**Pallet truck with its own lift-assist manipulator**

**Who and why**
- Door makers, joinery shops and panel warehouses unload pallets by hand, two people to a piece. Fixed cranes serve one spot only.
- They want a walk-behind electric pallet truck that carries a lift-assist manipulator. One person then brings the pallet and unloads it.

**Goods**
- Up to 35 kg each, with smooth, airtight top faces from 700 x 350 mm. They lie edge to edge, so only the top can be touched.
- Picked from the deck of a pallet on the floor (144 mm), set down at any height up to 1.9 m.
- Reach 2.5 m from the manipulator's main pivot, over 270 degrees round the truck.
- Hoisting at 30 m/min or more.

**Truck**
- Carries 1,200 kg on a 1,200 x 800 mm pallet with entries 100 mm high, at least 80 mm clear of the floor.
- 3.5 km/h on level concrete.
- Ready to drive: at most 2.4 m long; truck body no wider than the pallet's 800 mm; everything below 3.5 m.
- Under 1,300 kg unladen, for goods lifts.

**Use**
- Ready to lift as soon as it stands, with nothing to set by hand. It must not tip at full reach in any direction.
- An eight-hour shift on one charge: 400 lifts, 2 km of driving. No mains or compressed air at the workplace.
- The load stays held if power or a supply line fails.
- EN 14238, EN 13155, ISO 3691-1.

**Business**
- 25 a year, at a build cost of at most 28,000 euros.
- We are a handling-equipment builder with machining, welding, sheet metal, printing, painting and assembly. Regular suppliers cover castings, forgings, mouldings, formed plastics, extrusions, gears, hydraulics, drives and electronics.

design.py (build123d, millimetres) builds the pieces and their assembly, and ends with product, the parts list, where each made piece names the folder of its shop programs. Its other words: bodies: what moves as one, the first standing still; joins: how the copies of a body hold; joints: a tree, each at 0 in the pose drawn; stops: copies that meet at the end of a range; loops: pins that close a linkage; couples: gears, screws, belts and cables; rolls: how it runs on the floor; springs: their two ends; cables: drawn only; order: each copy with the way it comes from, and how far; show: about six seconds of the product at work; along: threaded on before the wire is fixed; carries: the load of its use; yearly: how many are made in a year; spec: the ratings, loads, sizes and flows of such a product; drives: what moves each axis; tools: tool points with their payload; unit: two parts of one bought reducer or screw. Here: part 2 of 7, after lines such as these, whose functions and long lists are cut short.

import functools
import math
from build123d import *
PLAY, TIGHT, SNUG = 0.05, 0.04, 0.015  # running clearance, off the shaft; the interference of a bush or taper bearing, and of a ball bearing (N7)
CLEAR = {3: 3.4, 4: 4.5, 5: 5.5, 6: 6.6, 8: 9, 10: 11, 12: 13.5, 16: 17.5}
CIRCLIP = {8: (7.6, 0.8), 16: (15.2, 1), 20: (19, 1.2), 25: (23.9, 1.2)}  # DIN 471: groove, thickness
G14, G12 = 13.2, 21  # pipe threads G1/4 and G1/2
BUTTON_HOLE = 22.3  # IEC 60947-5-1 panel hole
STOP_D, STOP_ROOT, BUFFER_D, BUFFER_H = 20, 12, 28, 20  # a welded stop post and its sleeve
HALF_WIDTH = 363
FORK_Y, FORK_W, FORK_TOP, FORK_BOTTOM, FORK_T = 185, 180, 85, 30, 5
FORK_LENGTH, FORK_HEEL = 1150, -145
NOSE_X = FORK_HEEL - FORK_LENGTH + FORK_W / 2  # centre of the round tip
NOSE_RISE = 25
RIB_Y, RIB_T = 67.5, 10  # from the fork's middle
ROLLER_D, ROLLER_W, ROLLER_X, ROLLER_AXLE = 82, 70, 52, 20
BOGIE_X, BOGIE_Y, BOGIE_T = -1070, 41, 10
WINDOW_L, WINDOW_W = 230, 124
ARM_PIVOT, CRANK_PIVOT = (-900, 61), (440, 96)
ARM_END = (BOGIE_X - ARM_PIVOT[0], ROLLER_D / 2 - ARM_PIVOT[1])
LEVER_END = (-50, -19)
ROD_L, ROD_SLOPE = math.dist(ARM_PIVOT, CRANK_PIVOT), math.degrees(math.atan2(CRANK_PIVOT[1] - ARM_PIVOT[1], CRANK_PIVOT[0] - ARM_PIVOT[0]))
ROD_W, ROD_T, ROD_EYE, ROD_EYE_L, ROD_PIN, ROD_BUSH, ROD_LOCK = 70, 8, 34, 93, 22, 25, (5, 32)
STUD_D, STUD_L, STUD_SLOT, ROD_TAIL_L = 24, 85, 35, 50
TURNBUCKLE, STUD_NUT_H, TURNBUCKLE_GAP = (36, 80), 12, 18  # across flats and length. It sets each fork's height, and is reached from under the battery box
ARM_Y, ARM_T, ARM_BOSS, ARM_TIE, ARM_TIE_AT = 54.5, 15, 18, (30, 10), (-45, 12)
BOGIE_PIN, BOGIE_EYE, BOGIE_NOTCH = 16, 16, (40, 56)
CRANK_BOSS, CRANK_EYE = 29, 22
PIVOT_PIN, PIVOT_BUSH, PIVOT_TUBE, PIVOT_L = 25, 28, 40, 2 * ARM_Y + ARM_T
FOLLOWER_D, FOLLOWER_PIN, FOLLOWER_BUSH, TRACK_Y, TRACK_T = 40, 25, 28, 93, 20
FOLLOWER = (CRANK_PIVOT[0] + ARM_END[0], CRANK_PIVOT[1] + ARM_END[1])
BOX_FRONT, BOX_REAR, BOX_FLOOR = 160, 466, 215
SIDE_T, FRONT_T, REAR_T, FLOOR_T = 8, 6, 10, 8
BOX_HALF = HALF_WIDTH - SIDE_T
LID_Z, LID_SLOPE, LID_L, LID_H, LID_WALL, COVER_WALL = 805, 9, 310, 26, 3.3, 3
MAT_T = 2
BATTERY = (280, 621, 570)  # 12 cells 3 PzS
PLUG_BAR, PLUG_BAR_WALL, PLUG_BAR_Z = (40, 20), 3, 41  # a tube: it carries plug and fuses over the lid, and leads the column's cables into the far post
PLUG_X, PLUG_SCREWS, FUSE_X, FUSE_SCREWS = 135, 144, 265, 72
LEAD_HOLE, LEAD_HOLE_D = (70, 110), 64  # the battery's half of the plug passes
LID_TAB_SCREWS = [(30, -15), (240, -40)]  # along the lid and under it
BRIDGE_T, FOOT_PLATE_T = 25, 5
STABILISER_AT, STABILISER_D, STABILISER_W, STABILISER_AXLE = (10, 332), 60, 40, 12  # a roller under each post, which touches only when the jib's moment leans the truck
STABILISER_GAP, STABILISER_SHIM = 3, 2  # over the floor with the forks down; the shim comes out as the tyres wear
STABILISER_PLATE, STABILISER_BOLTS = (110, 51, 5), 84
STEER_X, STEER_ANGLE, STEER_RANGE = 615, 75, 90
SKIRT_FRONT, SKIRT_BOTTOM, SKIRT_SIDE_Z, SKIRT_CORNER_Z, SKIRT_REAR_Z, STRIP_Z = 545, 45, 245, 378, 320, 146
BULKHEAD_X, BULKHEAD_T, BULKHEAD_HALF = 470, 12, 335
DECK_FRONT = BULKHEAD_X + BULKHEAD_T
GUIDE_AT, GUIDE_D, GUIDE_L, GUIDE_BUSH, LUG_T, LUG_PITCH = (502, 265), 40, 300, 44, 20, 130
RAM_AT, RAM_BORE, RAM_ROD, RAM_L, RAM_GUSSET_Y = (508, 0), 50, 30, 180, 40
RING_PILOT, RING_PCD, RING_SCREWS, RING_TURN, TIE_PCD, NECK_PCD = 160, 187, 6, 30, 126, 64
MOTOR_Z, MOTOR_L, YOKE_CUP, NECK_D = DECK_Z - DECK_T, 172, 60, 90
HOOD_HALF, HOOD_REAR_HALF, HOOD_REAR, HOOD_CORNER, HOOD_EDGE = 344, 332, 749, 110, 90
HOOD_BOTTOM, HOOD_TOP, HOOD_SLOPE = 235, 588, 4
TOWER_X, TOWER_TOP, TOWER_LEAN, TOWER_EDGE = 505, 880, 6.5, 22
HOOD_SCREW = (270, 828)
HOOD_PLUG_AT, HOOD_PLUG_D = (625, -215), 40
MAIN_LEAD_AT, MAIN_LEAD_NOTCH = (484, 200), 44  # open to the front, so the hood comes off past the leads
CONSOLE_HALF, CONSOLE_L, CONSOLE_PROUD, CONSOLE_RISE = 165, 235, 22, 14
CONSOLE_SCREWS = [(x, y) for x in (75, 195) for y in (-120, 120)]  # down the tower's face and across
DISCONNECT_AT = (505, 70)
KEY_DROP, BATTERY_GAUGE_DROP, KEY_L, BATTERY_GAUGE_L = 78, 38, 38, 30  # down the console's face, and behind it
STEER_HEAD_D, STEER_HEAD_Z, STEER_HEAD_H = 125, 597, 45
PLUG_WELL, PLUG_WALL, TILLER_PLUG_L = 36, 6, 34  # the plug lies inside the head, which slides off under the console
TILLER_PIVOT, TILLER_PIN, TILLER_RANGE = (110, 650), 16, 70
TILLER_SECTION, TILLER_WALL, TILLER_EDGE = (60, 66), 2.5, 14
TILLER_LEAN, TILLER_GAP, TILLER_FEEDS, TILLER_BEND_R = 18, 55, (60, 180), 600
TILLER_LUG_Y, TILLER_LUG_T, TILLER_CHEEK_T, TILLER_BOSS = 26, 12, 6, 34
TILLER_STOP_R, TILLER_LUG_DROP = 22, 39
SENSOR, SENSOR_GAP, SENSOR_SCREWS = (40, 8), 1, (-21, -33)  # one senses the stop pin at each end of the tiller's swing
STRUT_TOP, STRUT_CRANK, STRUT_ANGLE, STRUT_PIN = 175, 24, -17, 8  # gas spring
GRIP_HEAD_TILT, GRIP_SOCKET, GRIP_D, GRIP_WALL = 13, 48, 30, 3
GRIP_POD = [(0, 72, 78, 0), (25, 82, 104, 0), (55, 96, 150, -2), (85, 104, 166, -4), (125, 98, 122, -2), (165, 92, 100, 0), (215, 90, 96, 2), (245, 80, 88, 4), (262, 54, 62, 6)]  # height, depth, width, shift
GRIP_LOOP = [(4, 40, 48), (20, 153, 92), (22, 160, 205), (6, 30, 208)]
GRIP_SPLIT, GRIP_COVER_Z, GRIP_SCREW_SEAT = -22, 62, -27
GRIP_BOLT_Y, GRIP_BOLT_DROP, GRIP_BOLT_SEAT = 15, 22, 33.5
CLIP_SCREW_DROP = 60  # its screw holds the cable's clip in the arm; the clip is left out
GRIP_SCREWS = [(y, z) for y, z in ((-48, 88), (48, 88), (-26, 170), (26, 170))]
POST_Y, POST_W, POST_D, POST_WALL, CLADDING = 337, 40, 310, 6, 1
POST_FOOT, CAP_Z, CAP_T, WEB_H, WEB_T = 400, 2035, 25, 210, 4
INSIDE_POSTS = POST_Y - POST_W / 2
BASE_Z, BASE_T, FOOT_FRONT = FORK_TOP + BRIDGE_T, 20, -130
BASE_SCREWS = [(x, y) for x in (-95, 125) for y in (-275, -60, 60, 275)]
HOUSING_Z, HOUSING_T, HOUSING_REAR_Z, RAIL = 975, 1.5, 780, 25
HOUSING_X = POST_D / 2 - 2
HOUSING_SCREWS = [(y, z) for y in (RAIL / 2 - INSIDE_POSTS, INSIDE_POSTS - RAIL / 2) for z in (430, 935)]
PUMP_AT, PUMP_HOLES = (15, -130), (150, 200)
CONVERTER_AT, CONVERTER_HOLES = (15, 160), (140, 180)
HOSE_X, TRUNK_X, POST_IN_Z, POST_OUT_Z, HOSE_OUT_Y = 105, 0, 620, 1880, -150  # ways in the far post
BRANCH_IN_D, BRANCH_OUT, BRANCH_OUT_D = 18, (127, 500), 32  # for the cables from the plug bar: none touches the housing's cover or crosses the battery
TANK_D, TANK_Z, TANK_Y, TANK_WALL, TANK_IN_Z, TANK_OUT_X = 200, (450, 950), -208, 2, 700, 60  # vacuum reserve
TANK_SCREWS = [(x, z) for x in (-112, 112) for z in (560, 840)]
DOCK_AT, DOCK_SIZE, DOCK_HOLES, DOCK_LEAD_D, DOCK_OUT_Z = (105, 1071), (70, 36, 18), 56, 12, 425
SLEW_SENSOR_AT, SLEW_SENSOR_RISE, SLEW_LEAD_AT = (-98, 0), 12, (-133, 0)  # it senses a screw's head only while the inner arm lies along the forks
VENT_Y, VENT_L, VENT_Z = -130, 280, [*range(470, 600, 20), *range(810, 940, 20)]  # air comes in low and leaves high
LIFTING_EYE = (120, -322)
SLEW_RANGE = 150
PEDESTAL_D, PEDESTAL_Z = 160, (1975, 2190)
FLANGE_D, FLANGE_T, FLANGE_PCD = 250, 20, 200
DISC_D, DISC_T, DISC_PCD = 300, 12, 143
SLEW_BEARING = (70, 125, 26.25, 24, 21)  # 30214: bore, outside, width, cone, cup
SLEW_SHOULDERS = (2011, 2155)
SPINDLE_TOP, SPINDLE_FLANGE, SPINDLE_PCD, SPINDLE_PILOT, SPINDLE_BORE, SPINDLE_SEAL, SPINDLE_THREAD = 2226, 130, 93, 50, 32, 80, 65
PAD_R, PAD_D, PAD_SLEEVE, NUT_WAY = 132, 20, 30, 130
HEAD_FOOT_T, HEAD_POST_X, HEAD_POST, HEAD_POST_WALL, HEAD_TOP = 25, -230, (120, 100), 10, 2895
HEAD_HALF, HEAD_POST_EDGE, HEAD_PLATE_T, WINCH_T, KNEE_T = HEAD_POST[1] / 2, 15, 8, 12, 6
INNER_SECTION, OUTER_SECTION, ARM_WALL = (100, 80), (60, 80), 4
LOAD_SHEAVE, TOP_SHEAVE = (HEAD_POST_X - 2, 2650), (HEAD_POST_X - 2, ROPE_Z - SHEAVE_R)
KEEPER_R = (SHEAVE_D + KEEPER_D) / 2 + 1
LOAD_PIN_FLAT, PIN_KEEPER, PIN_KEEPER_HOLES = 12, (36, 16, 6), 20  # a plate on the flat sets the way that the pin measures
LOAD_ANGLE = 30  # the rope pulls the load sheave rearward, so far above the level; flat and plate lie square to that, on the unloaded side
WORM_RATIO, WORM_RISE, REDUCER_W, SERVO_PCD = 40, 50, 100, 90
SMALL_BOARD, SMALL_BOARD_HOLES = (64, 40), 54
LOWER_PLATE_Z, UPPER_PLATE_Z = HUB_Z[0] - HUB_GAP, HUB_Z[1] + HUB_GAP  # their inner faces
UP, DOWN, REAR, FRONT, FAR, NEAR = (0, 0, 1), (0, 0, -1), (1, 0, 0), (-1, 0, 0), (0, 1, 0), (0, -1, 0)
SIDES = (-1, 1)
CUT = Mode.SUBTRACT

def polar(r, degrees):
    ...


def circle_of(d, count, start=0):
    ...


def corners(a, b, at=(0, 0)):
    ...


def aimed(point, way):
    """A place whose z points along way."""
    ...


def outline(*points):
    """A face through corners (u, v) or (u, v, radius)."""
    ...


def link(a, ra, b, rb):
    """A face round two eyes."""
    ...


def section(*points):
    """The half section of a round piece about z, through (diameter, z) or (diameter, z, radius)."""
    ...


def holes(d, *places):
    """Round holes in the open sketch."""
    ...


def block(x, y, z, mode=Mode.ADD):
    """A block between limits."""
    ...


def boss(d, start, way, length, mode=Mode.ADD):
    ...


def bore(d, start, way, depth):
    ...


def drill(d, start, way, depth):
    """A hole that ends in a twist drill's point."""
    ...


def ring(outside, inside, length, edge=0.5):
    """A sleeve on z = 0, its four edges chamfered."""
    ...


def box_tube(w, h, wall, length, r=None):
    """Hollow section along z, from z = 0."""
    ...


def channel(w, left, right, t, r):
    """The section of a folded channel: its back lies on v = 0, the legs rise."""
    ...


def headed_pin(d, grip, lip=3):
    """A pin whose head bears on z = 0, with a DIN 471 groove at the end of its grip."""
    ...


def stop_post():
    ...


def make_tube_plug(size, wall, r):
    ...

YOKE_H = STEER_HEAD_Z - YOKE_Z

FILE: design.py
def make_steering_yoke():
    with BuildPart() as yoke:
        revolve(section((108, 0), (144, 0), (146, 1), (146, YOKE_CUP + 9), (144, YOKE_CUP + 10), (NECK_D, YOKE_CUP + 10), (NECK_D, YOKE_H + 4), (NECK_D - 2, YOKE_H + 5),
                        (32, YOKE_H + 5), (30, YOKE_H + 4), (30, YOKE_CUP), (106, YOKE_CUP), (106, 1)))
        for x, y in circle_of(TIE_PCD, 4):
            bore(CLEAR[8], (x, y, 0), UP, YOKE_H)
        for x, y in circle_of(NECK_PCD, 4, 90):
            bore(8, (x, y, YOKE_H + 5), DOWN, 20)
        bore(16, (*polar(73, 45), YOKE_CUP - 9), (-1, -1, 0), 30)  # cable way
    return yoke.part


def make_steering_head():
    d, h = STEER_HEAD_D, STEER_HEAD_H
    with BuildPart() as head:
        revolve(section((NECK_D + 2, 0), (d - 2, 0), (d, 1), (d, h, 6), (22, h), (20, h - 1), (20, h - PLUG_WALL), (PLUG_WELL, h - PLUG_WALL), (PLUG_WELL, 5), (NECK_D + 0.1, 5), (NECK_D + 0.1, 1)))
        with Locations((0, 0, h)), PolarLocations(NECK_PCD / 2, 4):
            CounterBoreHole(CLEAR[8] / 2, 7.5, 10)
    return head.part


def make_tiller_plug():
    wall = PLUG_WALL
    with BuildPart() as plug:  # head and tiller come off as one, and free the hood
        revolve(section((0, 4), (24, 4), (26, 0), (19.8, 0), (19.8, -wall), (20, -wall), (20, -wall - 8), (17, -wall - 8), (17, -TILLER_PLUG_L), (0, -TILLER_PLUG_L)))
    return plug.part


# ---------------------------------------------------------------- tiller; x points to the driver
STRUT_FOOT = polar(STRUT_CRANK, STRUT_ANGLE)
SENSOR_OFF = STRUT_PIN / 2 + SENSOR_GAP + SENSOR[1] / 2
LOW_PIN = polar(TILLER_STOP_R, 270 - TILLER_RANGE)
SENSORS_AT = [(0, -TILLER_STOP_R - SENSOR_OFF), (LOW_PIN[0], LOW_PIN[1] + SENSOR_OFF)]
STRUT_EYE = polar(STRUT_TOP, 90 + TILLER_LEAN)
STRUT_LENGTHS = [math.dist(STRUT_FOOT, polar(STRUT_TOP, 90 + TILLER_LEAN - a)) for a in (0, TILLER_RANGE)]
TILLER_START = polar(TILLER_GAP, 90 + TILLER_LEAN)
TILLER_KNEE = polar(TILLER_GAP + TILLER_FEEDS[0], 90 + TILLER_LEAN)
TILLER_UPRIGHT = (TILLER_KNEE[0] - TILLER_BEND_R * (1 - math.cos(math.radians(TILLER_LEAN))), TILLER_KNEE[1] + TILLER_BEND_R * math.sin(math.radians(TILLER_LEAN)))
TILLER_END = (TILLER_UPRIGHT[0], TILLER_UPRIGHT[1] + TILLER_FEEDS[1])


def make_tiller_lug():
    top = STEER_HEAD_Z + STEER_HEAD_H - TILLER_PIVOT[1]
    rim = STEER_HEAD_D / 2 - TILLER_PIVOT[0]
    with BuildPart() as lug:
        with BuildSketch(Plane.XZ):
            add(outline((rim - 52, top), (rim - 1, top), (rim - 1, -TILLER_LUG_DROP), (TILLER_BOSS, -TILLER_LUG_DROP, TILLER_BOSS - 1), (TILLER_BOSS, TILLER_BOSS, TILLER_BOSS - 1), (-12, TILLER_BOSS, 30), (rim - 52, top + 14, 8)))
            holes(TILLER_PIN + 2, (0, 0))
            holes(STRUT_PIN, STRUT_FOOT)
            play = math.degrees(0.25 / TILLER_STOP_R)
            SlotArc(Edge.make_circle(TILLER_STOP_R, start_angle=270 - TILLER_RANGE + play, end_angle=270 - play), STRUT_PIN + 0.5, mode=CUT)  # its ends are the stops
        extrude(amount=TILLER_LUG_T / 2, both=True)
        with Locations(*[aimed((tip + x, -TILLER_LUG_T / 2, z), NEAR) for tip, z in SENSORS_AT for x in SENSOR_SCREWS]):
            CounterSinkHole(CLEAR[3] / 2, 3.36, counter_sink_angle=90)
    return lug.part


def make_tiller_sensor():
    length, side = SENSOR
    with BuildPart() as sensor:  # it looks up from its tip
        block((side / 2 - length, side / 2), (-side / 2, side / 2), (-side / 2, side / 2))
        for x in SENSOR_SCREWS:
            bore(3, (x, -side / 2, 0), FAR, side)
    return sensor.part


def make_tiller_cheek():
    with BuildPart() as cheek:
        with BuildSketch(Plane.XZ):
            add(link((0, 0), TILLER_BOSS, STRUT_EYE, 16))
            holes(TILLER_PIN, (0, 0))
            holes(STRUT_PIN, STRUT_EYE, (0, -TILLER_STOP_R))
        extrude(amount=TILLER_CHEEK_T / 2, both=True)
    return cheek.part


def make_tiller_arm():
    depth, width = TILLER_SECTION
    with BuildPart() as arm:
        with BuildLine(Plane.XZ) as path:
            Line(TILLER_START, TILLER_KNEE)
            RadiusArc(TILLER_KNEE, TILLER_UPRIGHT, TILLER_BEND_R)
            Line(TILLER_UPRIGHT, TILLER_END)
        with BuildSketch(Plane((TILLER_END[0], 0, TILLER_END[1]))):
            RectangleRounded(depth, width, TILLER_EDGE)
            RectangleRounded(depth - 2 * TILLER_WALL, width - 2 * TILLER_WALL, TILLER_EDGE - TILLER_WALL, mode=CUT)
        sweep(path=path.line)
        bore(STRUT_PIN, (STRUT_EYE[0], -width, STRUT_EYE[1]), FAR, 2 * width)
        bore(CLEAR[6], (TILLER_END[0] - depth, GRIP_BOLT_Y, TILLER_END[1] - GRIP_BOLT_DROP), REAR, 2 * depth)
        bore(4, (TILLER_END[0] - depth, 0, TILLER_END[1] - CLIP_SCREW_DROP), REAR, depth)
    return arm.part


def make_strut_body():
    stroke = STRUT_LENGTHS[0] - STRUT_LENGTHS[1]
    with BuildPart() as body:  # hangs from its eye, along -z
        revolve(section((0, -6), (10, -6), (10, -14), (22, -14), (22, -110), (10.05, -110), (10.05, -90), (18, -90), (18, -80 + stroke), (0, -80 + stroke)))
        boss(16, (0, -30, 0), FAR, 60)
        bore(STRUT_PIN, (0, -30, 0), FAR, 60)
    return body.part


def make_strut_rod():
    foot = -STRUT_LENGTHS[0]
    with BuildPart() as rod:
        revolve(section((0, -80), (17.95, -80), (17.95, -90), (10, -90), (10, foot + 5), (0, foot + 5)))
        boss(15, (0, -19.8, foot), FAR, 39.6)
        bore(STRUT_PIN + PLAY, (0, -20, foot), FAR, 40)
    return rod.part


GRIP_TILT = Pos(0, 0, GRIP_SOCKET) * Rot(0, GRIP_HEAD_TILT, 0) * Pos(0, 0, -GRIP_SOCKET)
GRIP_BOARD_Z, BUTTERFLY_Z, ROCKER_Z, THROTTLE_X, THROTTLE_D, THROTTLE_L = 125, 242, 100, -4, 18, 94
COVER_SCREWS = [*GRIP_SCREWS, (0, BUTTERFLY_Z)]
FACE_BUTTONS = [(0, ROCKER_Z), (-20, 133), (20, 133)]  # the lift rocker, and a horn button for each hand
BELLY, BELLY_SIZE = Pos(44, 0, 252) * Rot(0, 58, 0), (66, 78)


@functools.cache
def grip_pod(wall=0):
    rows = [r for r in GRIP_POD if not wall or GRIP_COVER_Z - 10 < r[0] < GRIP_POD[-1][0]]
    with BuildPart() as pod:
        for z, depth, width, shift in rows:
            lean = max(z - GRIP_SOCKET, 0) * math.tan(math.radians(GRIP_HEAD_TILT))
            with BuildSketch(Plane((shift + lean, 0, z))):
                RectangleRounded(depth - 2.6 * wall, width - 2.6 * wall, 0.3 * depth - 1.3 * wall)
        loft()
    return pod.part


def grip_front(gap=0.0):
    """The room of the control face's cover."""
    return GRIP_TILT * Solid.make_box(80, 220, 230, Plane((GRIP_SPLIT - 80 - gap, -110, GRIP_COVER_Z + gap)))


def make_tiller_head():
    depth, width = TILLER_SECTION
    with BuildPart() as head:
        add(grip_pod())
        for s in SIDES:
            with BuildLine() as loop:
                FilletPolyline(*[(GRIP_TILT * Pos(x, s * y, z)).position for x, y, z in GRIP_LOOP], radius=38)
            with BuildSketch(Plane(loop.wire() @ 0, z_dir=loop.wire() % 0)):
                Circle(GRIP_D / 2)
            sweep(path=loop.wire())
        add(grip_pod(GRIP_WALL), mode=CUT)
        add(grip_front(), mode=CUT)
        with BuildSketch():  # socket for the arm
            RectangleRounded(depth + 0.6, width + 0.6, TILLER_EDGE)
        extrude(amount=GRIP_SOCKET, mode=CUT)
        bore(30, (0, 0, 0), UP, GRIP_COVER_Z)
        for s in SIDES:
            bore(CLEAR[6], (0, GRIP_BOLT_Y, GRIP_SOCKET - GRIP_BOLT_DROP), (s, 0, 0), depth)
            bore(16, (s * GRIP_BOLT_SEAT, GRIP_BOLT_Y, GRIP_SOCKET - GRIP_BOLT_DROP), (s, 0, 0), depth)
        with Locations(GRIP_TILT):
            for y, z in GRIP_SCREWS:
                boss(10, (GRIP_SPLIT, y, z), REAR, 66)
                bore(2.8, (GRIP_SPLIT, y, z), REAR, 16)
            for s in SIDES:
                boss(8, (24, s * SMALL_BOARD_HOLES / 2, GRIP_BOARD_Z), REAR, 21)
                bore(2.3, (24, s * SMALL_BOARD_HOLES / 2, GRIP_BOARD_Z), REAR, 10)
            block((GRIP_SPLIT, THROTTLE_X), (-5, 5), (BUTTERFLY_Z - 5, BUTTERFLY_Z + 10))  # the fifth screw's tip locks the throttle in its seat
            bore(2.8, (GRIP_SPLIT, 0, BUTTERFLY_Z), REAR, 16)
            bore(THROTTLE_D + 0.2, (THROTTLE_X, -60, BUTTERFLY_Z), FAR, 120)
        with Locations(GRIP_TILT * BELLY):
            boss(44, (0, 0, 0), DOWN, 20)
            bore(16.4, (0, 0, 0), DOWN, 20)
            bore(24, (0, 0, -20), DOWN, 14)
        with BuildSketch(Plane(GRIP_TILT * BELLY)):  # seat of the reversing button
            RectangleRounded(BELLY_SIZE[0] + 1, BELLY_SIZE[1] + 1, 24.5)
        extrude(amount=20, mode=CUT)
    return head.part


def make_tiller_cover():
    with BuildPart() as cover:
        add(grip_pod())
        add(grip_pod(GRIP_WALL), mode=CUT)
        with Locations(GRIP_TILT):
            for y, z in GRIP_SCREWS:
                boss(13, (GRIP_SPLIT, y, z), FRONT, 20 if z > GRIP_BOARD_Z else 30)
            boss(13, (GRIP_SPLIT, 0, BUTTERFLY_Z), FRONT, 8)
            for y, z in FACE_BUTTONS:
                boss(30, (-38, y, z), FRONT, 18)
        add(grip_front(), mode=Mode.INTERSECT)
        with Locations(GRIP_TILT):
            for y, z in COVER_SCREWS:
                bore(4, (GRIP_SPLIT, y, z), FRONT, 40)
                bore(8, (GRIP_SCREW_SEAT, y, z), FRONT, 40)
            for y, z in FACE_BUTTONS:
                bore(16.4, (-40, y, z), FRONT, 25)
                bore(23, (-44, y, z), REAR, 10)
    return cover.part


def make_belly_button():
    with BuildPart() as button:  # its stem points to -z
        with BuildSketch():
            RectangleRounded(*BELLY_SIZE, 24)
        extrude(amount=16)
        fillet(button.faces().sort_by(Axis.Z)[-1].edges(), 12)
        boss(16, (0, 0, 0), DOWN, 26)
    return button.part


def make_lift_button():
    with BuildPart() as button:
        revolve(section((0, 5), (22, 5, 3), (22, 0), (16, 0), (16, -22), (0, -22)))
    return button.part


def make_butterfly():
    with BuildPart() as wing:
        with BuildSketch():
            add(link((0, 0), 17, (-26, 0), 8))
        extrude(amount=22)
        fillet(wing.faces().sort_by(Axis.Z)[-1].edges(), 5)
        bore(11.96, (0, 0, 0), UP, 15)
    return wing.part


def make_throttle_body():
    with BuildPart() as body:
        add(ring(THROTTLE_D, 12.05, THROTTLE_L))
        bore(3, (-THROTTLE_D / 2, 0, THROTTLE_L / 2), REAR, 2.4)  # takes the locking screw's tip
    return body.part


def make_throttle_shaft():
    with BuildPart() as shaft:
        Cylinder(6, THROTTLE_L + 30.2)
    return shaft.part


# ---------------------------------------------------------------- hood, console and lid
HOOD_ROOF = Pos(STEER_X, 0, HOOD_TOP) * Rot(0, HOOD_SLOPE, 0)
TOWER_FACE = Pos(TOWER_X, 0, TOWER_TOP) * Rot(0, 90 - TOWER_LEAN, 0)  # z out of the face, x down it
CONSOLE_FACE = TOWER_FACE * Pos(0, 0, (CONSOLE_PROUD + 5) * math.cos(math.radians(TOWER_LEAN)))


def tower_x(z):
    return TOWER_X + (TOWER_TOP - z) * math.tan(math.radians(TOWER_LEAN))


def hood_body(wall=0, past=0):
    """The hood's outside, or with a wall its inside, which runs on past the open edges."""
    front, bottom = BULKHEAD_X - past, HOOD_BOTTOM - past
    half = HOOD_HALF - wall + past * (HOOD_HALF - HOOD_REAR_HALF) / (HOOD_REAR - BULKHEAD_X)
    with BuildPart() as tower:
        with BuildSketch(Plane.XY.offset(bottom + 20)):
            add(outline((front, 3 - half), (HOOD_REAR, wall + 3 - HOOD_REAR_HALF), (HOOD_REAR, HOOD_REAR_HALF - wall - 3), (front, half - 3)))
        extrude(amount=TOWER_TOP)
        split(bisect_by=Plane(TOWER_FACE).offset(-wall), keep=Keep.BOTTOM)
        split(bisect_by=Plane(Pos(TOWER_X, 0, TOWER_TOP - wall) * Rot(0, 3, 0)), keep=Keep.BOTTOM)
        fillet([e for e in tower.edges() if e.center().X > front + 1 and e.center().Z > bottom + 21], TOWER_EDGE - wall)
    with BuildPart() as body:
        with BuildSketch(Plane.XY.offset(bottom)):
            add(outline((front, -half), (HOOD_REAR - wall, wall - HOOD_REAR_HALF, HOOD_CORNER - wall), (HOOD_REAR - wall, HOOD_REAR_HALF - wall, HOOD_CORNER - wall), (front, half)))
        extrude(amount=HOOD_TOP)
        split(bisect_by=Plane(HOOD_ROOF).offset(-wall), keep=Keep.BOTTOM)
        fillet([e for e in body.faces().sort_by(Axis.Z)[-1].edges() if e.center().X > front + 1], HOOD_EDGE - wall)
        add(tower.part)
        with Locations(*[aimed((DECK_FRONT + COVER_WALL - wall, s * HOOD_SCREW[0], HOOD_SCREW[1]), REAR) for s in SIDES]):  # screw pockets
            Cone(9 + 0.7 * wall, 25 + 0.7 * wall + 0.4 * wall, 40 + wall, align=(Align.CENTER, Align.CENTER, Align.MIN), mode=CUT)
        fillet([e for pocket in body.faces().filter_by(GeomType.CONE) for e in pocket.edges() if e.bounding_box().min.X > TOWER_X - 10], 5 - wall)
    return body.part


HOOD_HOLES = [  # diameter, mouth, way, depth
    (NECK_D + 6, (STEER_X, 0, HOOD_TOP + 10), DOWN, 40),
    (HOOD_PLUG_D, (HOOD_ROOF * Pos(HOOD_PLUG_AT[0] - STEER_X, HOOD_PLUG_AT[1], 2)).position, -Plane(HOOD_ROOF).z_dir, 20),
    (44, (*DISCONNECT_AT, TOWER_TOP + 5), DOWN, 50),
    (MAIN_LEAD_NOTCH, (*MAIN_LEAD_AT, TOWER_TOP + 5), DOWN, 50),
    *[(26, (TOWER_FACE * Pos(x, 0, 1)).position, -Plane(TOWER_FACE).z_dir, 8) for x in (KEY_DROP, BATTERY_GAUGE_DROP)],
    *[(CLEAR[6], (DECK_FRONT + COVER_WALL + 1, s * HOOD_SCREW[0], HOOD_SCREW[1]), FRONT, 8) for s in SIDES],
    *[(4.5, (TOWER_FACE * Pos(x, y, 1)).position, -Plane(TOWER_FACE).z_dir, 8) for x, y in CONSOLE_SCREWS]]


def make_hood():
    with BuildPart() as hood:  # formed from sheet at this number
        add(hood_body())
        add(hood_body(COVER_WALL, 10), mode=CUT)
        for hole in HOOD_HOLES:
            drill(*hole)
    return hood.part


def make_console():
    top, low = TOWER_TOP + CONSOLE_RISE, TOWER_TOP - CONSOLE_L
    with BuildPart() as console:
        for wall, mode in ((0, Mode.ADD), (COVER_WALL, CUT)):
            with BuildPart(mode=mode) as shell:
                for z, half in ((low + wall, CONSOLE_HALF - 18), (top - wall, CONSOLE_HALF)):
                    with BuildSketch(Plane.XY.offset(z)):
                        add(outline((BULKHEAD_X + wall, wall - half), (tower_x(z) + CONSOLE_PROUD + 5 - wall, wall - half, 34 - wall), (tower_x(z) + CONSOLE_PROUD + 5 - wall, half - wall, 34 - wall), (BULKHEAD_X + wall, half - wall)))
                loft(ruled=True)
                fillet([e for e in shell.edges() if e.center().X > BULKHEAD_X + wall + 1 and e.bounding_box().size.Z < 1], 8 - wall)
        with BuildSketch(Plane.XZ):  # it saddles the hood
            add(outline((BULKHEAD_X - 5, low - 5), (tower_x(low - 5), low - 5), (TOWER_X, TOWER_TOP + 0.4, TOWER_EDGE - 1), (BULKHEAD_X - 5, TOWER_TOP + 2.5)))
        extrude(amount=CONSOLE_HALF + 5, both=True, mode=CUT)
        with Locations(TOWER_FACE):
            for x, y in CONSOLE_SCREWS:
                boss(11, (x, y, 0), UP, CONSOLE_PROUD + 3)
                bore(3.3, (x, y, 0), UP, 16)
        bore(BUTTON_HOLE, (*DISCONNECT_AT, top), DOWN, 10)
        with Locations(CONSOLE_FACE):
            for x in (KEY_DROP, BATTERY_GAUGE_DROP):
                bore(BUTTON_HOLE, (x, 0, 1), DOWN, 6)
    return console.part


def lid_body(top=0, wall=0, past=0):
    with BuildPart() as body:
        with BuildSketch(Plane((LID_L / 2, 0, -past))):
            RectangleRounded(LID_L - 2 * wall + 0.14 * past, 2 * (HALF_WIDTH - wall) + 0.14 * past, 24 - wall + 0.07 * past)
        extrude(amount=LID_H - top + past, taper=4)
        fillet(body.faces().sort_by(Axis.Z)[-1].edges(), 14 - wall)
    return body.part


def make_battery_lid():
    with BuildPart() as lid:  # formed from sheet at this number
        add(lid_body())
        add(lid_body(COVER_WALL, LID_WALL, 5), mode=CUT)
        bore(LEAD_HOLE_D, (*LEAD_HOLE, LID_H + 1), DOWN, 10)
    return lid.part


def make_lid_mat():
    with BuildPart() as mat:
        with BuildSketch():
            with Locations((LID_L / 2, 0)):
                RectangleRounded(LID_L - 34, 2 * HALF_WIDTH - 50, 12)
            holes(LEAD_HOLE_D, LEAD_HOLE)
        extrude(amount=MAT_T)
    return mat.part


PLUG_BAR_SCREWS = [x + s * span / 2 for x, span in ((PLUG_X, PLUG_SCREWS), (FUSE_X, FUSE_SCREWS)) for s in SIDES]


BAR_MID, BAR_END = PLUG_BAR_Z + PLUG_BAR[1] / 2, LID_L + 8
BAR_ROOT = (POST_D / 2 - BOX_FRONT) / math.cos(math.radians(LID_SLOPE)) + BAR_MID * math.tan(math.radians(LID_SLOPE))  # along the lid


def make_plug_bar():
    (w, h), lean = PLUG_BAR, polar(1, -LID_SLOPE)
    with BuildPart() as bar:  # its bevelled end is welded on the far post
        with BuildSketch(Plane.YZ.offset(BAR_END)):
            RectangleRounded(w, h, 2 * PLUG_BAR_WALL)
            RectangleRounded(w - 2 * PLUG_BAR_WALL, h - 2 * PLUG_BAR_WALL, PLUG_BAR_WALL, mode=CUT)
        extrude(amount=BAR_ROOT - h - BAR_END)
        split(bisect_by=Plane((BAR_ROOT, 0, 0), z_dir=(lean[0], 0, lean[1])))
        for x in PLUG_BAR_SCREWS:
            bore(4, (x, 0, h / 2), DOWN, PLUG_BAR_WALL)
    return bar.part


def make_bar_grommet():
    with BuildPart() as grommet:  # an open plug, which keeps the tube's edge off the cables
        add(make_tube_plug(PLUG_BAR, PLUG_BAR_WALL, 2 * PLUG_BAR_WALL))
        with BuildSketch(Plane.XY.offset(4)):
            RectangleRounded(PLUG_BAR[0] - 2 * PLUG_BAR_WALL - 3, PLUG_BAR[1] - 2 * PLUG_BAR_WALL - 3, 2)
        extrude(amount=-16, mode=CUT)
    return grommet.part


def bar_unit(span, height):
    """A housing on a foot with two holes along x."""
    with BuildPart() as unit:
        with BuildSketch():
            RectangleRounded(span + 14, 44, 8)
            holes(CLEAR[4], (-span / 2, 0), (span / 2, 0))
        extrude(amount=10)
        block((8 - span / 2, span / 2 - 8), (-20, 20), (10, height))
    return unit.part


def make_battery_plug():
    with BuildPart() as plug:
        add(bar_unit(PLUG_SCREWS, 36))
        block((-45, -5), (-12, 12), (36, 44))  # handle
    return plug.part


def make_branch_fuse():
    return bar_unit(FUSE_SCREWS, 36)


def make_battery():
    x, y, z = BATTERY
    with BuildPart() as battery:
        with BuildSketch():
            RectangleRounded(x, y, 6)
        extrude(amount=z)
        block((5 - x / 2, x / 2 - 5), (5 - y / 2, y / 2 - 5), (z - 75, z), CUT)
        with Locations((0, 0, z - 67)), GridLocations(x / 3, y / 4 - 6, 3, 4):  # twelve cells' plugs
            Cylinder(17, 16)
        for s in SIDES:
            boss(20, (s * 45, 0, z - 75), UP, 25)  # poles
        bore(30, (0, -y / 2, z - 50), FAR, y)  # lifting holes
        boss(16, (-75, -y / 2, z - 52), NEAR, 3)  # level lamp
    return battery.part


# ---------------------------------------------------------------- fork frame
def make_fork():
    with BuildPart() as fork:
        with BuildSketch(Plane((NOSE_X, 0, FORK_TOP), x_dir=NEAR, z_dir=REAR)):
            add(channel(FORK_W, FORK_TOP - FORK_BOTTOM, FORK_TOP - FORK_BOTTOM, FORK_T, 2 * FORK_T))
        extrude(amount=BOX_FRONT - NOSE_X)
        with BuildSketch(Plane((BOGIE_X + 5, 0, FORK_TOP))):
            RectangleRounded(WINDOW_L, WINDOW_W, 15)
        extrude(amount=-FORK_T, mode=CUT)
        bore(30, (ARM_PIVOT[0], -FORK_W / 2, ARM_PIVOT[1]), FAR, FORK_W)  # the pivot pin goes in here
    return fork.part

def make_fork_nose():
    r, h = FORK_W / 2, FORK_TOP - FORK_BOTTOM
    with BuildPart() as nose:
        skin = Face.extrude(Edge.make_three_point_arc((0, r, 0), (-r, 0, 0), (0, -r, 0)), (0, 0, -h - 1))
        skin = skin.split(Plane((0, 0, -h), z_dir=(NOSE_RISE, 0, r)))
        outward = skin.faces()[0].normal_at().X < 0
        thicken(skin.faces()[0], -FORK_T if outward else FORK_T)
    return nose.part


def make_fork_tip():
    with BuildPart() as plate:
        with BuildSketch():
            Circle(FORK_W / 2 - FORK_T)
            split(bisect_by=Plane.YZ, keep=Keep.BOTTOM)
        extrude(amount=-FORK_T)
    return plate.part


def make_fork_rib():
    under, low, floor, arch = FORK_TOP - FORK_T, FORK_BOTTOM + 2, BOX_FLOOR - FLOOR_T, FOLLOWER[1] + 27
    rear, wall, (notch, top) = CRANK_PIVOT[0] + 25, BOX_FRONT + FRONT_T, BOGIE_NOTCH
    for_pin = [(BOGIE_X - notch / 2, low, 3), (BOGIE_X - notch / 2, top, 12), (BOGIE_X + notch / 2, top, 12), (BOGIE_X + notch / 2, low, 3)]
    with BuildPart() as rib:
        with BuildSketch(Plane.XZ):
            add(outline((NOSE_X + 20, under), (NOSE_X + 20, low, 15), *for_pin, (wall + 40, low, 15), (FOLLOWER[0] - 32, arch, 20), (CRANK_PIVOT[0] - 55, arch, 20),
                        (CRANK_PIVOT[0] - 22, CRANK_PIVOT[1] - 27, 20), (rear, CRANK_PIVOT[1] - 27, 20), (rear, floor), (wall, floor), (wall, under)))
            holes(PIVOT_PIN, ARM_PIVOT, CRANK_PIVOT)
        extrude(amount=RIB_T / 2, both=True)
    return rib.part


STABILISER_HOLES = [(s * STABILISER_BOLTS / 2, 0) for s in SIDES]
STABILISER_DROP = FORK_TOP - STABILISER_SHIM - STABILISER_GAP - STABILISER_D / 2  # from its plate to its axle


def make_bridge():
    with BuildPart() as plate:
        with BuildSketch():
            half = HALF_WIDTH - FOOT_PLATE_T
            add(outline((FORK_HEEL, -half), (BOX_FRONT, -half), (BOX_FRONT, half), (FORK_HEEL, half)))
            holes(16, *BASE_SCREWS)
            holes(10, *[(STABILISER_AT[0] + x, s * STABILISER_AT[1]) for s in SIDES for x, _ in STABILISER_HOLES])
        extrude(amount=BRIDGE_T)
    return plate.part


def make_foot_plate():
    with BuildPart() as plate:
        with BuildSketch(Plane.XZ):
            add(outline((FORK_HEEL, FORK_TOP - 7, 5), (BOX_FRONT - 3, FORK_TOP - 7, 5), (BOX_FRONT - 3, 195, 5), (FORK_HEEL, 195, 12)))
        extrude(amount=FOOT_PLATE_T / 2, both=True)
    return plate.part


def lid_line(x):
    return LID_Z + (x - BOX_FRONT) * math.tan(math.radians(LID_SLOPE))


def along_lid(along, up):
    (x, z), (dx, dz) = polar(along, LID_SLOPE), polar(up, LID_SLOPE + 90)
    return BOX_FRONT + x + dx, LID_Z + z + dz


def make_side_plate():
    rear = SKIRT_FRONT - 3
    with BuildPart() as plate:
        with BuildSketch(Plane.XZ):
            add(outline((BOX_FRONT, FORK_TOP - 7), (320, FORK_TOP - 7, 10), (372, 36, 10), (rear, SKIRT_BOTTOM, 10), (rear, SKIRT_SIDE_Z), (rear - 12, 500), (494, lid_line(494), 28), (BOX_FRONT, LID_Z)))
            add(outline((200, BOX_FLOOR + 8, 6), (448, BOX_FLOOR + 8, 6), (448, 778, 6), (200, 778, 6)), mode=CUT)  # battery window
            holes(28, (520, 92))
            holes(18, (318, 130))
            holes(CLEAR[6], *[along_lid(*at) for at in LID_TAB_SCREWS])
        extrude(amount=SIDE_T / 2, both=True)
    return plate.part


def wall_plate(low, high, t):
    with BuildPart() as plate:
        with BuildSketch(Plane.YZ):
            add(outline((-BOX_HALF, low), (BOX_HALF, low), (BOX_HALF, high), (-BOX_HALF, high)))
        extrude(amount=t)
    return plate.part


def make_front_wall():
    return wall_plate(FORK_TOP, LID_Z - 3, FRONT_T)


def make_rear_wall():
    return wall_plate(BOX_FLOOR - FLOOR_T, round(lid_line(BOX_REAR - REAR_T)) - 4, REAR_T)


def make_box_floor():
    with BuildPart() as plate:
        with BuildSketch():
            Rectangle(BOX_REAR - REAR_T - BOX_FRONT - FRONT_T, 2 * BOX_HALF)
            holes(30, (0, 0))  # drain
        extrude(amount=-FLOOR_T)
    return plate.part


def make_battery_stop():
    with BuildPart() as bar:
        with BuildSketch():
            RectangleRounded(220, 20, 4)
        extrude(amount=FLOOR_T)
    return bar.part


def make_lid_tab():
    with BuildPart() as tab:  # keeps the lid in its place
        with BuildSketch(Plane.XZ):
            add(outline((20, -26, 4), (LID_L - 28, -56, 4), (LID_L - 20, 12, 4), (20, 12, 4)))
            holes(6, *LID_TAB_SCREWS)
        extrude(amount=FLOOR_T / 2, both=True)
    return tab.part


def make_guide_lug():
    root, r = BOX_REAR - GUIDE_AT[0], GUIDE_BUSH / 2 + 10
    with BuildPart() as lug:
        with BuildSketch():
            add(outline((root, -r), (r, -r, r), (r, r, r), (root, r)))
            holes(GUIDE_BUSH, (0, 0))
        extrude(amount=LUG_T)
    return lug.part


def make_ram_bracket():
    root = BOX_REAR - RAM_AT[0]
    with BuildPart() as plate:
        with BuildSketch():
            add(outline((root, -55), (18, -55, 10), (18, 55, 10), (root, 55)))
            holes(CLEAR[12], (0, 0))
        extrude(amount=LUG_T)
    return plate.part


def make_ram_gusset():
    with BuildPart() as plate:
        with BuildSketch(Plane.XZ):
            add(outline((0, 0), (0, -130), (12, -130), (52, -12), (52, 0)))
        extrude(amount=REAR_T / 2, both=True)
    return plate.part


def stabiliser_plate(t):
    with BuildPart() as plate:
        with BuildSketch():
            RectangleRounded(*STABILISER_PLATE[:2], 6)
            holes(CLEAR[10], *STABILISER_HOLES)
        extrude(amount=-t)
    return plate.part


def make_stabiliser_shim():
    return stabiliser_plate(STABILISER_SHIM)


def make_stabiliser_fork():
    (_, w, t), low, inside = STABILISER_PLATE, -STABILISER_DROP - 14, STABILISER_W / 2 + 0.5
    with BuildPart() as fork:
        add(stabiliser_plate(t))
        extrude(Plane.XZ * outline((-25, -t), (-25, low, 6), (25, low, 6), (25, -t)), amount=w / 2, both=True)
        block((-25, 25), (-inside, inside), (-t, low), CUT)
        for s in SIDES:  # its riveted axle
            boss(STABILISER_AXLE + 6, (0, s * w / 2, -STABILISER_DROP), (0, s, 0), 2)
        boss(STABILISER_AXLE, (0, -w / 2, -STABILISER_DROP), FAR, w)
    return fork.part


def make_stabiliser_roller():
    half, hub = STABILISER_W / 2, STABILISER_AXLE + PLAY
    with BuildPart() as roller:
        revolve(section((hub, -half - 0.4), (24, -half - 0.4), (24, -half), (STABILISER_D, -half, 4), (STABILISER_D, half, 4), (24, half), (24, half + 0.4), (hub, half + 0.4)))
    return roller.part


# ---------------------------------------------------------------- lift linkage
def make_pivot_tube():
    return ring(PIVOT_TUBE, PIVOT_BUSH, PIVOT_L)


def make_wheel_arm():
    with BuildPart() as arm:
        with BuildSketch(Plane.XZ):
            for end, r in ((LEVER_END, ROD_EYE / 2), (ARM_END, BOGIE_EYE)):
                add(link((0, 0), ARM_BOSS, end, r))
            add(link(LEVER_END, ROD_EYE / 2, ARM_END, BOGIE_EYE))
            holes(PIVOT_BUSH, (0, 0))
            holes(ROD_BUSH, LEVER_END)
            holes(BOGIE_PIN, ARM_END)
        extrude(amount=ARM_T / 2, both=True)
    return arm.part


def make_arm_tie():
    with BuildPart() as tie:
        Box(ARM_TIE[0], 2 * ARM_Y - ARM_T, ARM_TIE[1])
    return tie.part


def crank_plate(*ends):
    with BuildPart() as plate:
        with BuildSketch(Plane.XZ):
            for a, b in zip(((0, 0), *ends), ends):
                add(link((0, 0), CRANK_BOSS, b, CRANK_EYE))
                add(link(a, CRANK_EYE, b, CRANK_EYE))
            holes(PIVOT_TUBE + 0.3, (0, 0))
            holes(ROD_BUSH, LEVER_END)
            if ARM_END in ends:
                holes(FOLLOWER_PIN + 0.3, ARM_END)
        extrude(amount=ARM_T / 2, both=True)
    return plate.part


def make_crank_arm():
    return crank_plate(LEVER_END, ARM_END)  # welded to its tube on the inner face, so that no bead meets the fork's rib


def make_lever():
    return crank_plate(LEVER_END)


TAIL_END = ROD_EYE / 2 + ROD_TAIL_L  # along the rod, from its rear eye
TURNBUCKLE_AT = TAIL_END + TURNBUCKLE_GAP + TURNBUCKLE[1] / 2
ROD_END = 2 * TURNBUCKLE_AT - TAIL_END


def rod_flat(end, taper):
    """A flat along x from an eye, forked at its end for a weld-on stud."""
    half, tip, slot = ROD_W / 2, STUD_D / 2 + 12, STUD_D / 2 + 0.15
    with BuildPart() as flat:
        with BuildSketch():
            side = [(ROD_EYE / 2, half), (end - taper, half), (end, tip), (end, slot), (end - STUD_SLOT, slot)]
            add(outline(*side, *[(x, -y) for x, y in reversed(side)]))
        extrude(amount=ROD_T / 2, both=True)
    return flat.part


def make_pull_rod():
    return rod_flat(ROD_L - ROD_END, STUD_SLOT)


def make_rod_tail():
    return rod_flat(TAIL_END, STUD_SLOT)


def make_rod_eye():
    with BuildPart() as eye:
        with Locations((0, 0, -ROD_EYE_L / 2)):
            add(ring(ROD_EYE, ROD_PIN, ROD_EYE_L))
        bore(ROD_LOCK[0], (-ROD_EYE / 2, 0, 0), REAR, ROD_EYE)
    return eye.part


def make_rod_stud():
    with BuildPart() as stud_end:
        revolve(section((0, 0), (STUD_D, 0), (STUD_D, STUD_L - 2), (STUD_D - 4, STUD_L), (0, STUD_L)))
    return stud_end.part


FOLLOWER_REACH = FORK_Y - ARM_Y - ARM_T / 2 - TRACK_Y - TRACK_T / 2  # from the crank's face to the roller


def make_follower_pin():
    (groove, clip), d = CIRCLIP[FOLLOWER_PIN], FOLLOWER_PIN - PLAY
    seat = FOLLOWER_REACH + TRACK_T + 0.2
    with BuildPart() as pin:
        revolve(section((0, -ARM_T), (FOLLOWER_PIN - 2, -ARM_T), (FOLLOWER_PIN, 1 - ARM_T), (FOLLOWER_PIN, 0), (32, 0), (32, FOLLOWER_REACH), (d, FOLLOWER_REACH), (d, seat),
                        (groove, seat), (groove, seat + clip + 0.1), (d, seat + clip + 0.1), (d, seat + 4), (d - 2, seat + 5), (0, seat + 5)))
    return pin.part


def make_follower_roller():
    return ring(FOLLOWER_D, FOLLOWER_BUSH, TRACK_T, 1)


def make_pivot_pin():
    return headed_pin(PIVOT_PIN, 2 * RIB_Y + RIB_T + 0.2, lip=2)


def make_rod_pin():
    d, half = ROD_PIN - PLAY, ARM_Y + ARM_T / 2 - 0.5
    with BuildPart() as pin:  # it has no head, and passes between the ribs
        revolve(section((0, -half), (d - 1.6, -half), (d, 0.8 - half), (d, half - 0.8), (d - 1.6, half), (0, half)))
        bore(ROD_LOCK[0], (-d / 2, 0, 0), REAR, d)
    return pin.part


def make_bogie_pin():
    return headed_pin(BOGIE_PIN, 2 * ARM_Y + ARM_T + 0.2)


def make_tiller_pin():
    return headed_pin(TILLER_PIN, TILLER_SECTION[1] + 2 * TILLER_CHEEK_T + 0.2)


def make_strut_pin():
    return headed_pin(STRUT_PIN, TILLER_SECTION[1] + 2 * TILLER_CHEEK_T + 0.2)


def make_bogie_plate():
    with BuildPart() as plate:
        with BuildSketch():
            SlotCenterToCenter(2 * ROLLER_X, 40)
            holes(BOGIE_PIN + 0.6, (0, 0))  # it rocks both ways, to follow the floor
        extrude(amount=-BOGIE_T)
        with GridLocations(2 * ROLLER_X, 1, 2, 1):
            CounterSinkHole(CLEAR[10] / 2, 11.2, counter_sink_angle=90)
    return plate.part


def make_roller_axle():
    half, d = BOGIE_Y - BOGIE_T / 2, ROLLER_AXLE - 0.03
    with BuildPart() as axle:
        revolve(section((0, half - 22), (10, half - 22), (10, half), (d - 1, half), (d, half - 0.5), (d, 0.5 - half), (d - 1, -half), (10, -half), (10, 22 - half), (0, 22 - half)))
    return axle.part


def make_roller():
    half = ROLLER_W / 2
    with BuildPart() as roller:
        revolve(section((28.1, -half), (ROLLER_D, -half, 5), (ROLLER_D, half, 5), (28.1, half), (28.1, half - 12), (26.1, half - 12), (26.1, 12 - half), (28.1, 12 - half)))
    return roller.part


def make_roller_bearings():
    half = BOGIE_Y - BOGIE_T / 2
    with BuildPart() as rings:  # both inner rings and the tube between them
        revolve(section((ROLLER_AXLE, -half), (28, -half), (28, 12.9 - half), (26, 12.9 - half), (26, half - 12.9), (28, half - 12.9), (28, half), (ROLLER_AXLE, half)))
    return rings.part


# ---------------------------------------------------------------- column
PUMP_SCREWS, CONVERTER_SCREWS = corners(*PUMP_HOLES, PUMP_AT), corners(*CONVERTER_HOLES, CONVERTER_AT)
POST_L = CAP_Z - CAP_T - POST_FOOT
LIFTING_EYES = [(s * LIFTING_EYE[0], s * LIFTING_EYE[1]) for s in (1, -1)]
BRANCH_IN_Z = round(along_lid(BAR_ROOT, BAR_MID)[1])
DOCK_SCREWS = [(DOCK_AT[0] + s * DOCK_HOLES / 2, DOCK_AT[1]) for s in SIDES]


def make_column_base():
    with BuildPart() as plate:
        with BuildSketch():
            add(outline((FOOT_FRONT, -INSIDE_POSTS), (POST_D / 2, -INSIDE_POSTS), (POST_D / 2, INSIDE_POSTS), (FOOT_FRONT, INSIDE_POSTS)))
            holes(CLEAR[16], *BASE_SCREWS)
            holes(8, *PUMP_SCREWS)
            holes(6, *CONVERTER_SCREWS)
        extrude(amount=BASE_T)
    return plate.part


def make_column_foot():
    with BuildPart() as plate:
        with BuildSketch(Plane.XZ):
            add(outline((FOOT_FRONT, BASE_Z), (POST_D / 2, BASE_Z), (POST_D / 2, POST_FOOT), (-POST_D / 2, POST_FOOT), (-POST_D / 2, 295, 6), (FOOT_FRONT, 295, 8)))
        extrude(amount=POST_W / 2, both=True)
    return plate.part


def make_foot_front():
    with BuildPart() as plate:
        with BuildSketch(Plane.YZ):
            Rectangle(2 * INSIDE_POSTS, POST_FOOT - BASE_Z - BASE_T, align=(Align.CENTER, Align.MIN))
        extrude(amount=SIDE_T)
    return plate.part


def post_tube():
    return box_tube(POST_D, POST_W, POST_WALL, POST_L, 10)


def make_near_post():
    with BuildPart() as post:
        add(post_tube())
        for x, z in TANK_SCREWS:
            bore(6, (x, POST_W / 2, z - POST_FOOT), NEAR, POST_WALL + 2)
        for d, (x, z) in [(DOCK_LEAD_D, DOCK_AT), *[(5, at) for at in DOCK_SCREWS]]:
            bore(d, (x, -POST_W / 2, z - POST_FOOT), FAR, POST_WALL + 2)
        bore(DOCK_LEAD_D, (DOCK_AT[0], POST_W / 2, DOCK_OUT_Z - POST_FOOT), NEAR, POST_WALL + 2)
    return post.part


def make_far_post():
    with BuildPart() as post:
        add(post_tube())
        for d, x, z in [(d, x, z) for d, x in ((72, HOSE_X), (40, TRUNK_X)) for z in (POST_IN_Z, POST_OUT_Z)]:  # hose and cable ways
            bore(d, (x, -POST_W / 2, z - POST_FOOT), FAR, POST_WALL + 2)
        bore(BRANCH_IN_D, (POST_D / 2, 0, BRANCH_IN_Z - POST_FOOT), FRONT, POST_WALL + 2)
        bore(BRANCH_OUT_D, (BRANCH_OUT[0], -POST_W / 2, BRANCH_OUT[1] - POST_FOOT), FAR, POST_WALL + 2)
    return post.part


def cladding(low, high):
    with BuildPart() as sheet:
        with BuildSketch(Plane.XZ):
            with Locations((0, (low + high) / 2)):
                RectangleRounded(POST_D - 22, high - low, 2)
        extrude(amount=CLADDING / 2, both=True)
    return sheet.part


def make_outer_cladding():
    return cladding(POST_FOOT + 6, CAP_Z - CAP_T - 6)


def make_dock_cladding():
    with BuildPart() as sheet:
        add(make_outer_cladding())
        for d, (x, z) in [(DOCK_LEAD_D + 2, DOCK_AT), *[(CLEAR[5], at) for at in DOCK_SCREWS]]:
            bore(d, (x, -CLADDING, z), FAR, 2 * CLADDING)
    return sheet.part


def make_inner_cladding():
    return cladding(HOUSING_Z + 2, CAP_Z - CAP_T - WEB_H - 6)


def make_column_cap():
    with BuildPart() as plate:
        with BuildSketch():
            RectangleRounded(POST_D + 12, 2 * HALF_WIDTH, 6)
            holes(PEDESTAL_D + 0.6, (0, 0))
            holes(16, *circle_of(FLANGE_PCD, 8, 22.5))
            holes(12, *LIFTING_EYES)
            holes(10, SLEW_LEAD_AT)
            holes(30, (HOSE_X, HOSE_OUT_Y))
        extrude(amount=-CAP_T)
    return plate.part


def make_cross_web():
    with BuildPart() as web:
        with BuildSketch(Plane.XZ):
            add(channel(POST_D - 20, WEB_H, WEB_H, WEB_T, 5))
        extrude(amount=INSIDE_POSTS, both=True)
        Hole(NUT_WAY / 2)  # reaches the slew bearings' nut
    return web.part


def make_housing_rail():
    with BuildPart() as bar:
        block((0, RAIL), (-RAIL / 2, RAIL / 2), (POST_FOOT + 10, HOUSING_Z - 10))
        for z in {z for _, z in HOUSING_SCREWS}:
            bore(5, (0, 0, z), REAR, RAIL)
    return bar.part


def make_housing_cover():
    with BuildPart() as cover:
        with BuildSketch(Plane((0, 0, HOUSING_Z), x_dir=REAR, z_dir=FAR)):
            add(channel(2 * HOUSING_X, HOUSING_Z - POST_FOOT - 2, HOUSING_Z - HOUSING_REAR_Z, HOUSING_T, 2))
        extrude(amount=INSIDE_POSTS - 1.5, both=True)
        for y, z in HOUSING_SCREWS:
            bore(CLEAR[5], (-HOUSING_X, y, z), REAR, HOUSING_T)
        for z in VENT_Z:  # the pump breathes here
            extrude(Plane.YZ.offset(-HOUSING_X) * link((VENT_Y - VENT_L / 2, z), 3, (VENT_Y + VENT_L / 2, z), 3), amount=HOUSING_T, mode=CUT)
    return cover.part


def make_vacuum_pump():
    with BuildPart() as pump:
        with BuildSketch(Plane.XY.offset(15)):
            RectangleRounded(PUMP_HOLES[0] + 30, PUMP_HOLES[1] + 30, 12)
        extrude(amount=6)
        for x, y in corners(*PUMP_HOLES):
            boss(28, (x, y, 0), UP, 15)  # rubber mounts
            bore(CLEAR[8], (x, y, 0), UP, 21)
        block((-35, 35), (-90, 90), (21, 45))
        boss(124, (0, -140, 100), FAR, 160)  # motor
        boss(130, (0, 20, 100), FAR, 110)  # vane chamber
        block((-25, 25), (-90, -30), (155, 185))  # terminal box
        boss(34, (0, 75, 160), UP, 25)
        bore(G12, (0, 75, 185), DOWN, 20)
    return pump.part


def make_vacuum_filter():
    with BuildPart() as bowl:
        revolve(section((14, -14), (G12, -14), (G12, 0), (32, 0), (32, 10), (84, 14, 6), (84, 100, 10), (25, 104), (25, 130), (14, 130), (14, 96), (76, 94), (76, 20), (14, 16)))
    return bowl.part


FILTER_AT = (PUMP_AT[0], PUMP_AT[1] + 75)
TANK_IN, TANK_OUT = (*FILTER_AT, TANK_IN_Z - 40), (TANK_OUT_X, TANK_Y + TANK_D / 2 + 15, POST_IN_Z - 36)


def make_vacuum_tank():
    (low, high), d, t = TANK_Z, TANK_D, TANK_WALL
    with BuildPart() as tank:
        with Locations((0, TANK_Y, 0)):
            add(Solid.revolve(section((0, low), (d, low, 50), (d, high, 50), (0, high)), 360, Axis.Z))
        for z in {z for _, z in TANK_SCREWS}:  # two feet
            block((-122, 122), (-INSIDE_POSTS, 5 - INSIDE_POSTS), (z - 15, z + 15))
            block((-30, 30), (-INSIDE_POSTS, TANK_Y), (z - 15, z + 15))
        boss(30, (FILTER_AT[0], FILTER_AT[1] + 15, TANK_IN_Z), NEAR, 90)  # inlet elbow
        boss(25, TANK_IN, UP, 40)
        boss(25, TANK_OUT, NEAR, 60)
        with Locations((0, TANK_Y, 0)):
            add(Solid.revolve(section((0, low + t), (d - 2 * t, low + t, 50 - t), (d - 2 * t, high - t, 50 - t), (0, high - t)), 360, Axis.Z), mode=CUT)
        bore(16, (FILTER_AT[0], FILTER_AT[1] + 10, TANK_IN_Z), NEAR, 90)
        bore(14, TANK_IN, UP, 40)
        bore(14, TANK_OUT, NEAR, 70)
        for x, z in TANK_SCREWS:
            bore(CLEAR[6], (x, -INSIDE_POSTS, z), FAR, 5)
    return tank.part


def make_post_grommet():
    d = DOCK_LEAD_D
    with BuildPart() as grommet:  # where the dock switch's lead leaves the near post
        revolve(section((d - 6, 2), (d + 5, 2), (d + 5, 0), (d, 0), (d, -POST_WALL), (d + 2, -POST_WALL), (d - 1, -POST_WALL - 3), (d - 6, -POST_WALL - 3)))
    return grommet.part


def make_dock_switch():
    w, h, t = DOCK_SIZE
    with BuildPart() as switch:  # its lead leaves at the back
        with BuildSketch():
            RectangleRounded(w, h, 5)
        extrude(amount=t)
        with Locations((0, 0, t)), GridLocations(DOCK_HOLES, 1, 2, 1):
            CounterBoreHole(CLEAR[5] / 2, 5, 6)
    return switch.part


def make_slew_sensor():
    with BuildPart() as sensor:  # it looks up
        boss(12, (0, 0, 0), DOWN, 50)
    return sensor.part


def make_converter():
    with BuildPart() as unit:
        with BuildSketch():
            RectangleRounded(CONVERTER_HOLES[0] + 20, CONVERTER_HOLES[1] + 20, 6)
            holes(CLEAR[6], *corners(*CONVERTER_HOLES))
        extrude(amount=6)
        block((-60, 60), (-95, 95), (6, 80))
        with Locations((0, -25, 88)), GridLocations(14, 1, 8, 1):
            Box(3, 130, 16)
        block((-55, 55), (55, 90), (80, 105))  # pump relay, fuses and terminals
    return unit.part


# ---------------------------------------------------------------- slew unit
DISC_Z = PEDESTAL_Z[1] + DISC_T
CONE_Z = (SLEW_SHOULDERS[0] - SLEW_BEARING[2], SLEW_SHOULDERS[1] + SLEW_BEARING[2])  # the cones' backs
SLEW_STOPS = [polar(PAD_R, s * (SLEW_RANGE + 2 * math.degrees(math.asin((PAD_SLEEVE + BUFFER_D) / 4 / PAD_R)))) for s in SIDES]


def make_pedestal(stock=0):
    """Stock is left in the bearing seats until they are bored, after welding."""
    (low, high), d, seat = PEDESTAL_Z, PEDESTAL_D, SLEW_BEARING[1] - TIGHT
    rough, lead = seat - stock, 1 + stock / 2
    with BuildPart() as tube:
        revolve(section((seat + 2, low), (d - 2, low), (d, low + 1), (d, high - 1), (d - 2, high), (seat + 2, high), (rough, high - lead), (rough, SLEW_SHOULDERS[1]),
                        (seat - 13, SLEW_SHOULDERS[1]), (seat - 13, SLEW_SHOULDERS[0]), (rough, SLEW_SHOULDERS[0]), (rough, low + lead)))
        for x, y in circle_of(DISC_PCD, 6):
            bore(6, (x, y, high), DOWN, 14)
    return tube.part


def make_pedestal_flange():
    with BuildPart() as flange:
        with BuildSketch():
            Circle(FLANGE_D / 2)
            holes(PEDESTAL_D + 0.4, (0, 0))
            holes(CLEAR[16], *circle_of(FLANGE_PCD, 8, 22.5))
        extrude(amount=FLANGE_T)
    return flange.part


def make_brake_disc():
    with BuildPart() as disc:
        with BuildSketch():
            Circle(DISC_D / 2)
            holes(SPINDLE_SEAL + 20, (0, 0))  # seat of the lip seal
            holes(28, *circle_of(FLANGE_PCD, 8, 22.5))  # the driver reaches the flange's screws
            holes(STOP_D + 0.3, *SLEW_STOPS)
            holes(12.5, SLEW_SENSOR_AT)
        extrude(amount=-DISC_T)
        with PolarLocations(DISC_PCD / 2, 6):
            CounterSinkHole(CLEAR[6] / 2, 6.75, counter_sink_angle=90)
    return disc.part


def make_slew_stop():
    return stop_post()


SPINDLE_END = math.floor(CONE_Z[0]) - 18


def make_spindle():
    seat, top, relief = SLEW_BEARING[0] + TIGHT / 2, SPINDLE_TOP, math.ceil(CONE_Z[0]) + 5
    with BuildPart() as spindle:
        revolve(section((SPINDLE_BORE + 2, SPINDLE_END), (SPINDLE_THREAD - 3, SPINDLE_END), (SPINDLE_THREAD, SPINDLE_END + 1.5), (SPINDLE_THREAD, relief - 4), (SPINDLE_THREAD - 3, relief - 4), (SPINDLE_THREAD - 3, relief),
                        (seat - 2, relief), (seat, relief + 1), (seat, CONE_Z[1]), (SPINDLE_SEAL - 2, CONE_Z[1]), (SPINDLE_SEAL, CONE_Z[1] + 2), (SPINDLE_SEAL, top - 20), (SPINDLE_FLANGE - 2, top - 20),
                        (SPINDLE_FLANGE, top - 19), (SPINDLE_FLANGE, top - 1), (SPINDLE_FLANGE - 2, top), (SPINDLE_PILOT, top), (SPINDLE_PILOT, top + 7), (SPINDLE_PILOT - 2, top + 8),
                        (SPINDLE_BORE + 2, top + 8), (SPINDLE_BORE, top + 7), (SPINDLE_BORE, SPINDLE_END + 1)))
        for x, y in circle_of(SPINDLE_PCD, 6):
            bore(12, (x, y, top), DOWN, 20)
    return spindle.part


def make_pad_sleeve():
    return ring(PAD_SLEEVE, PAD_D + 0.2, SPINDLE_TOP - DISC_Z - 3)


def make_brake_pad():
    h = SPINDLE_TOP - DISC_Z - 2
    with BuildPart() as pad:
        revolve(section((0, 0), (PAD_D - 1, 0), (PAD_D, 0.5), (PAD_D, h - 0.5), (PAD_D - 1, h), (0, h)))
    return pad.part


# ---------------------------------------------------------------- head, inner arm and winch
HEAD_Z = SPINDLE_TOP + HEAD_FOOT_T
INNER_Z = UPPER_PLATE_Z - INNER_SECTION[1] / 2
WORM_Y = HEAD_HALF + WINCH_T + REDUCER_W / 2


def keeper(sheave, angle):
    return tuple(a + b for a, b in zip(sheave, polar(KEEPER_R, angle)))


POST_KEEPERS = [keeper(LOAD_SHEAVE, 225), keeper(TOP_SHEAVE, 60)]
PIN_KEEPER_SCREWS = [(s * PIN_KEEPER_HOLES / 2, LOAD_PIN_FLAT + PIN_KEEPER[1] / 2 + 1) for s in SIDES]  # from the load pin
PIN_KEEPER_TURN = Rot(0, 0, LOAD_ANGLE + 90)
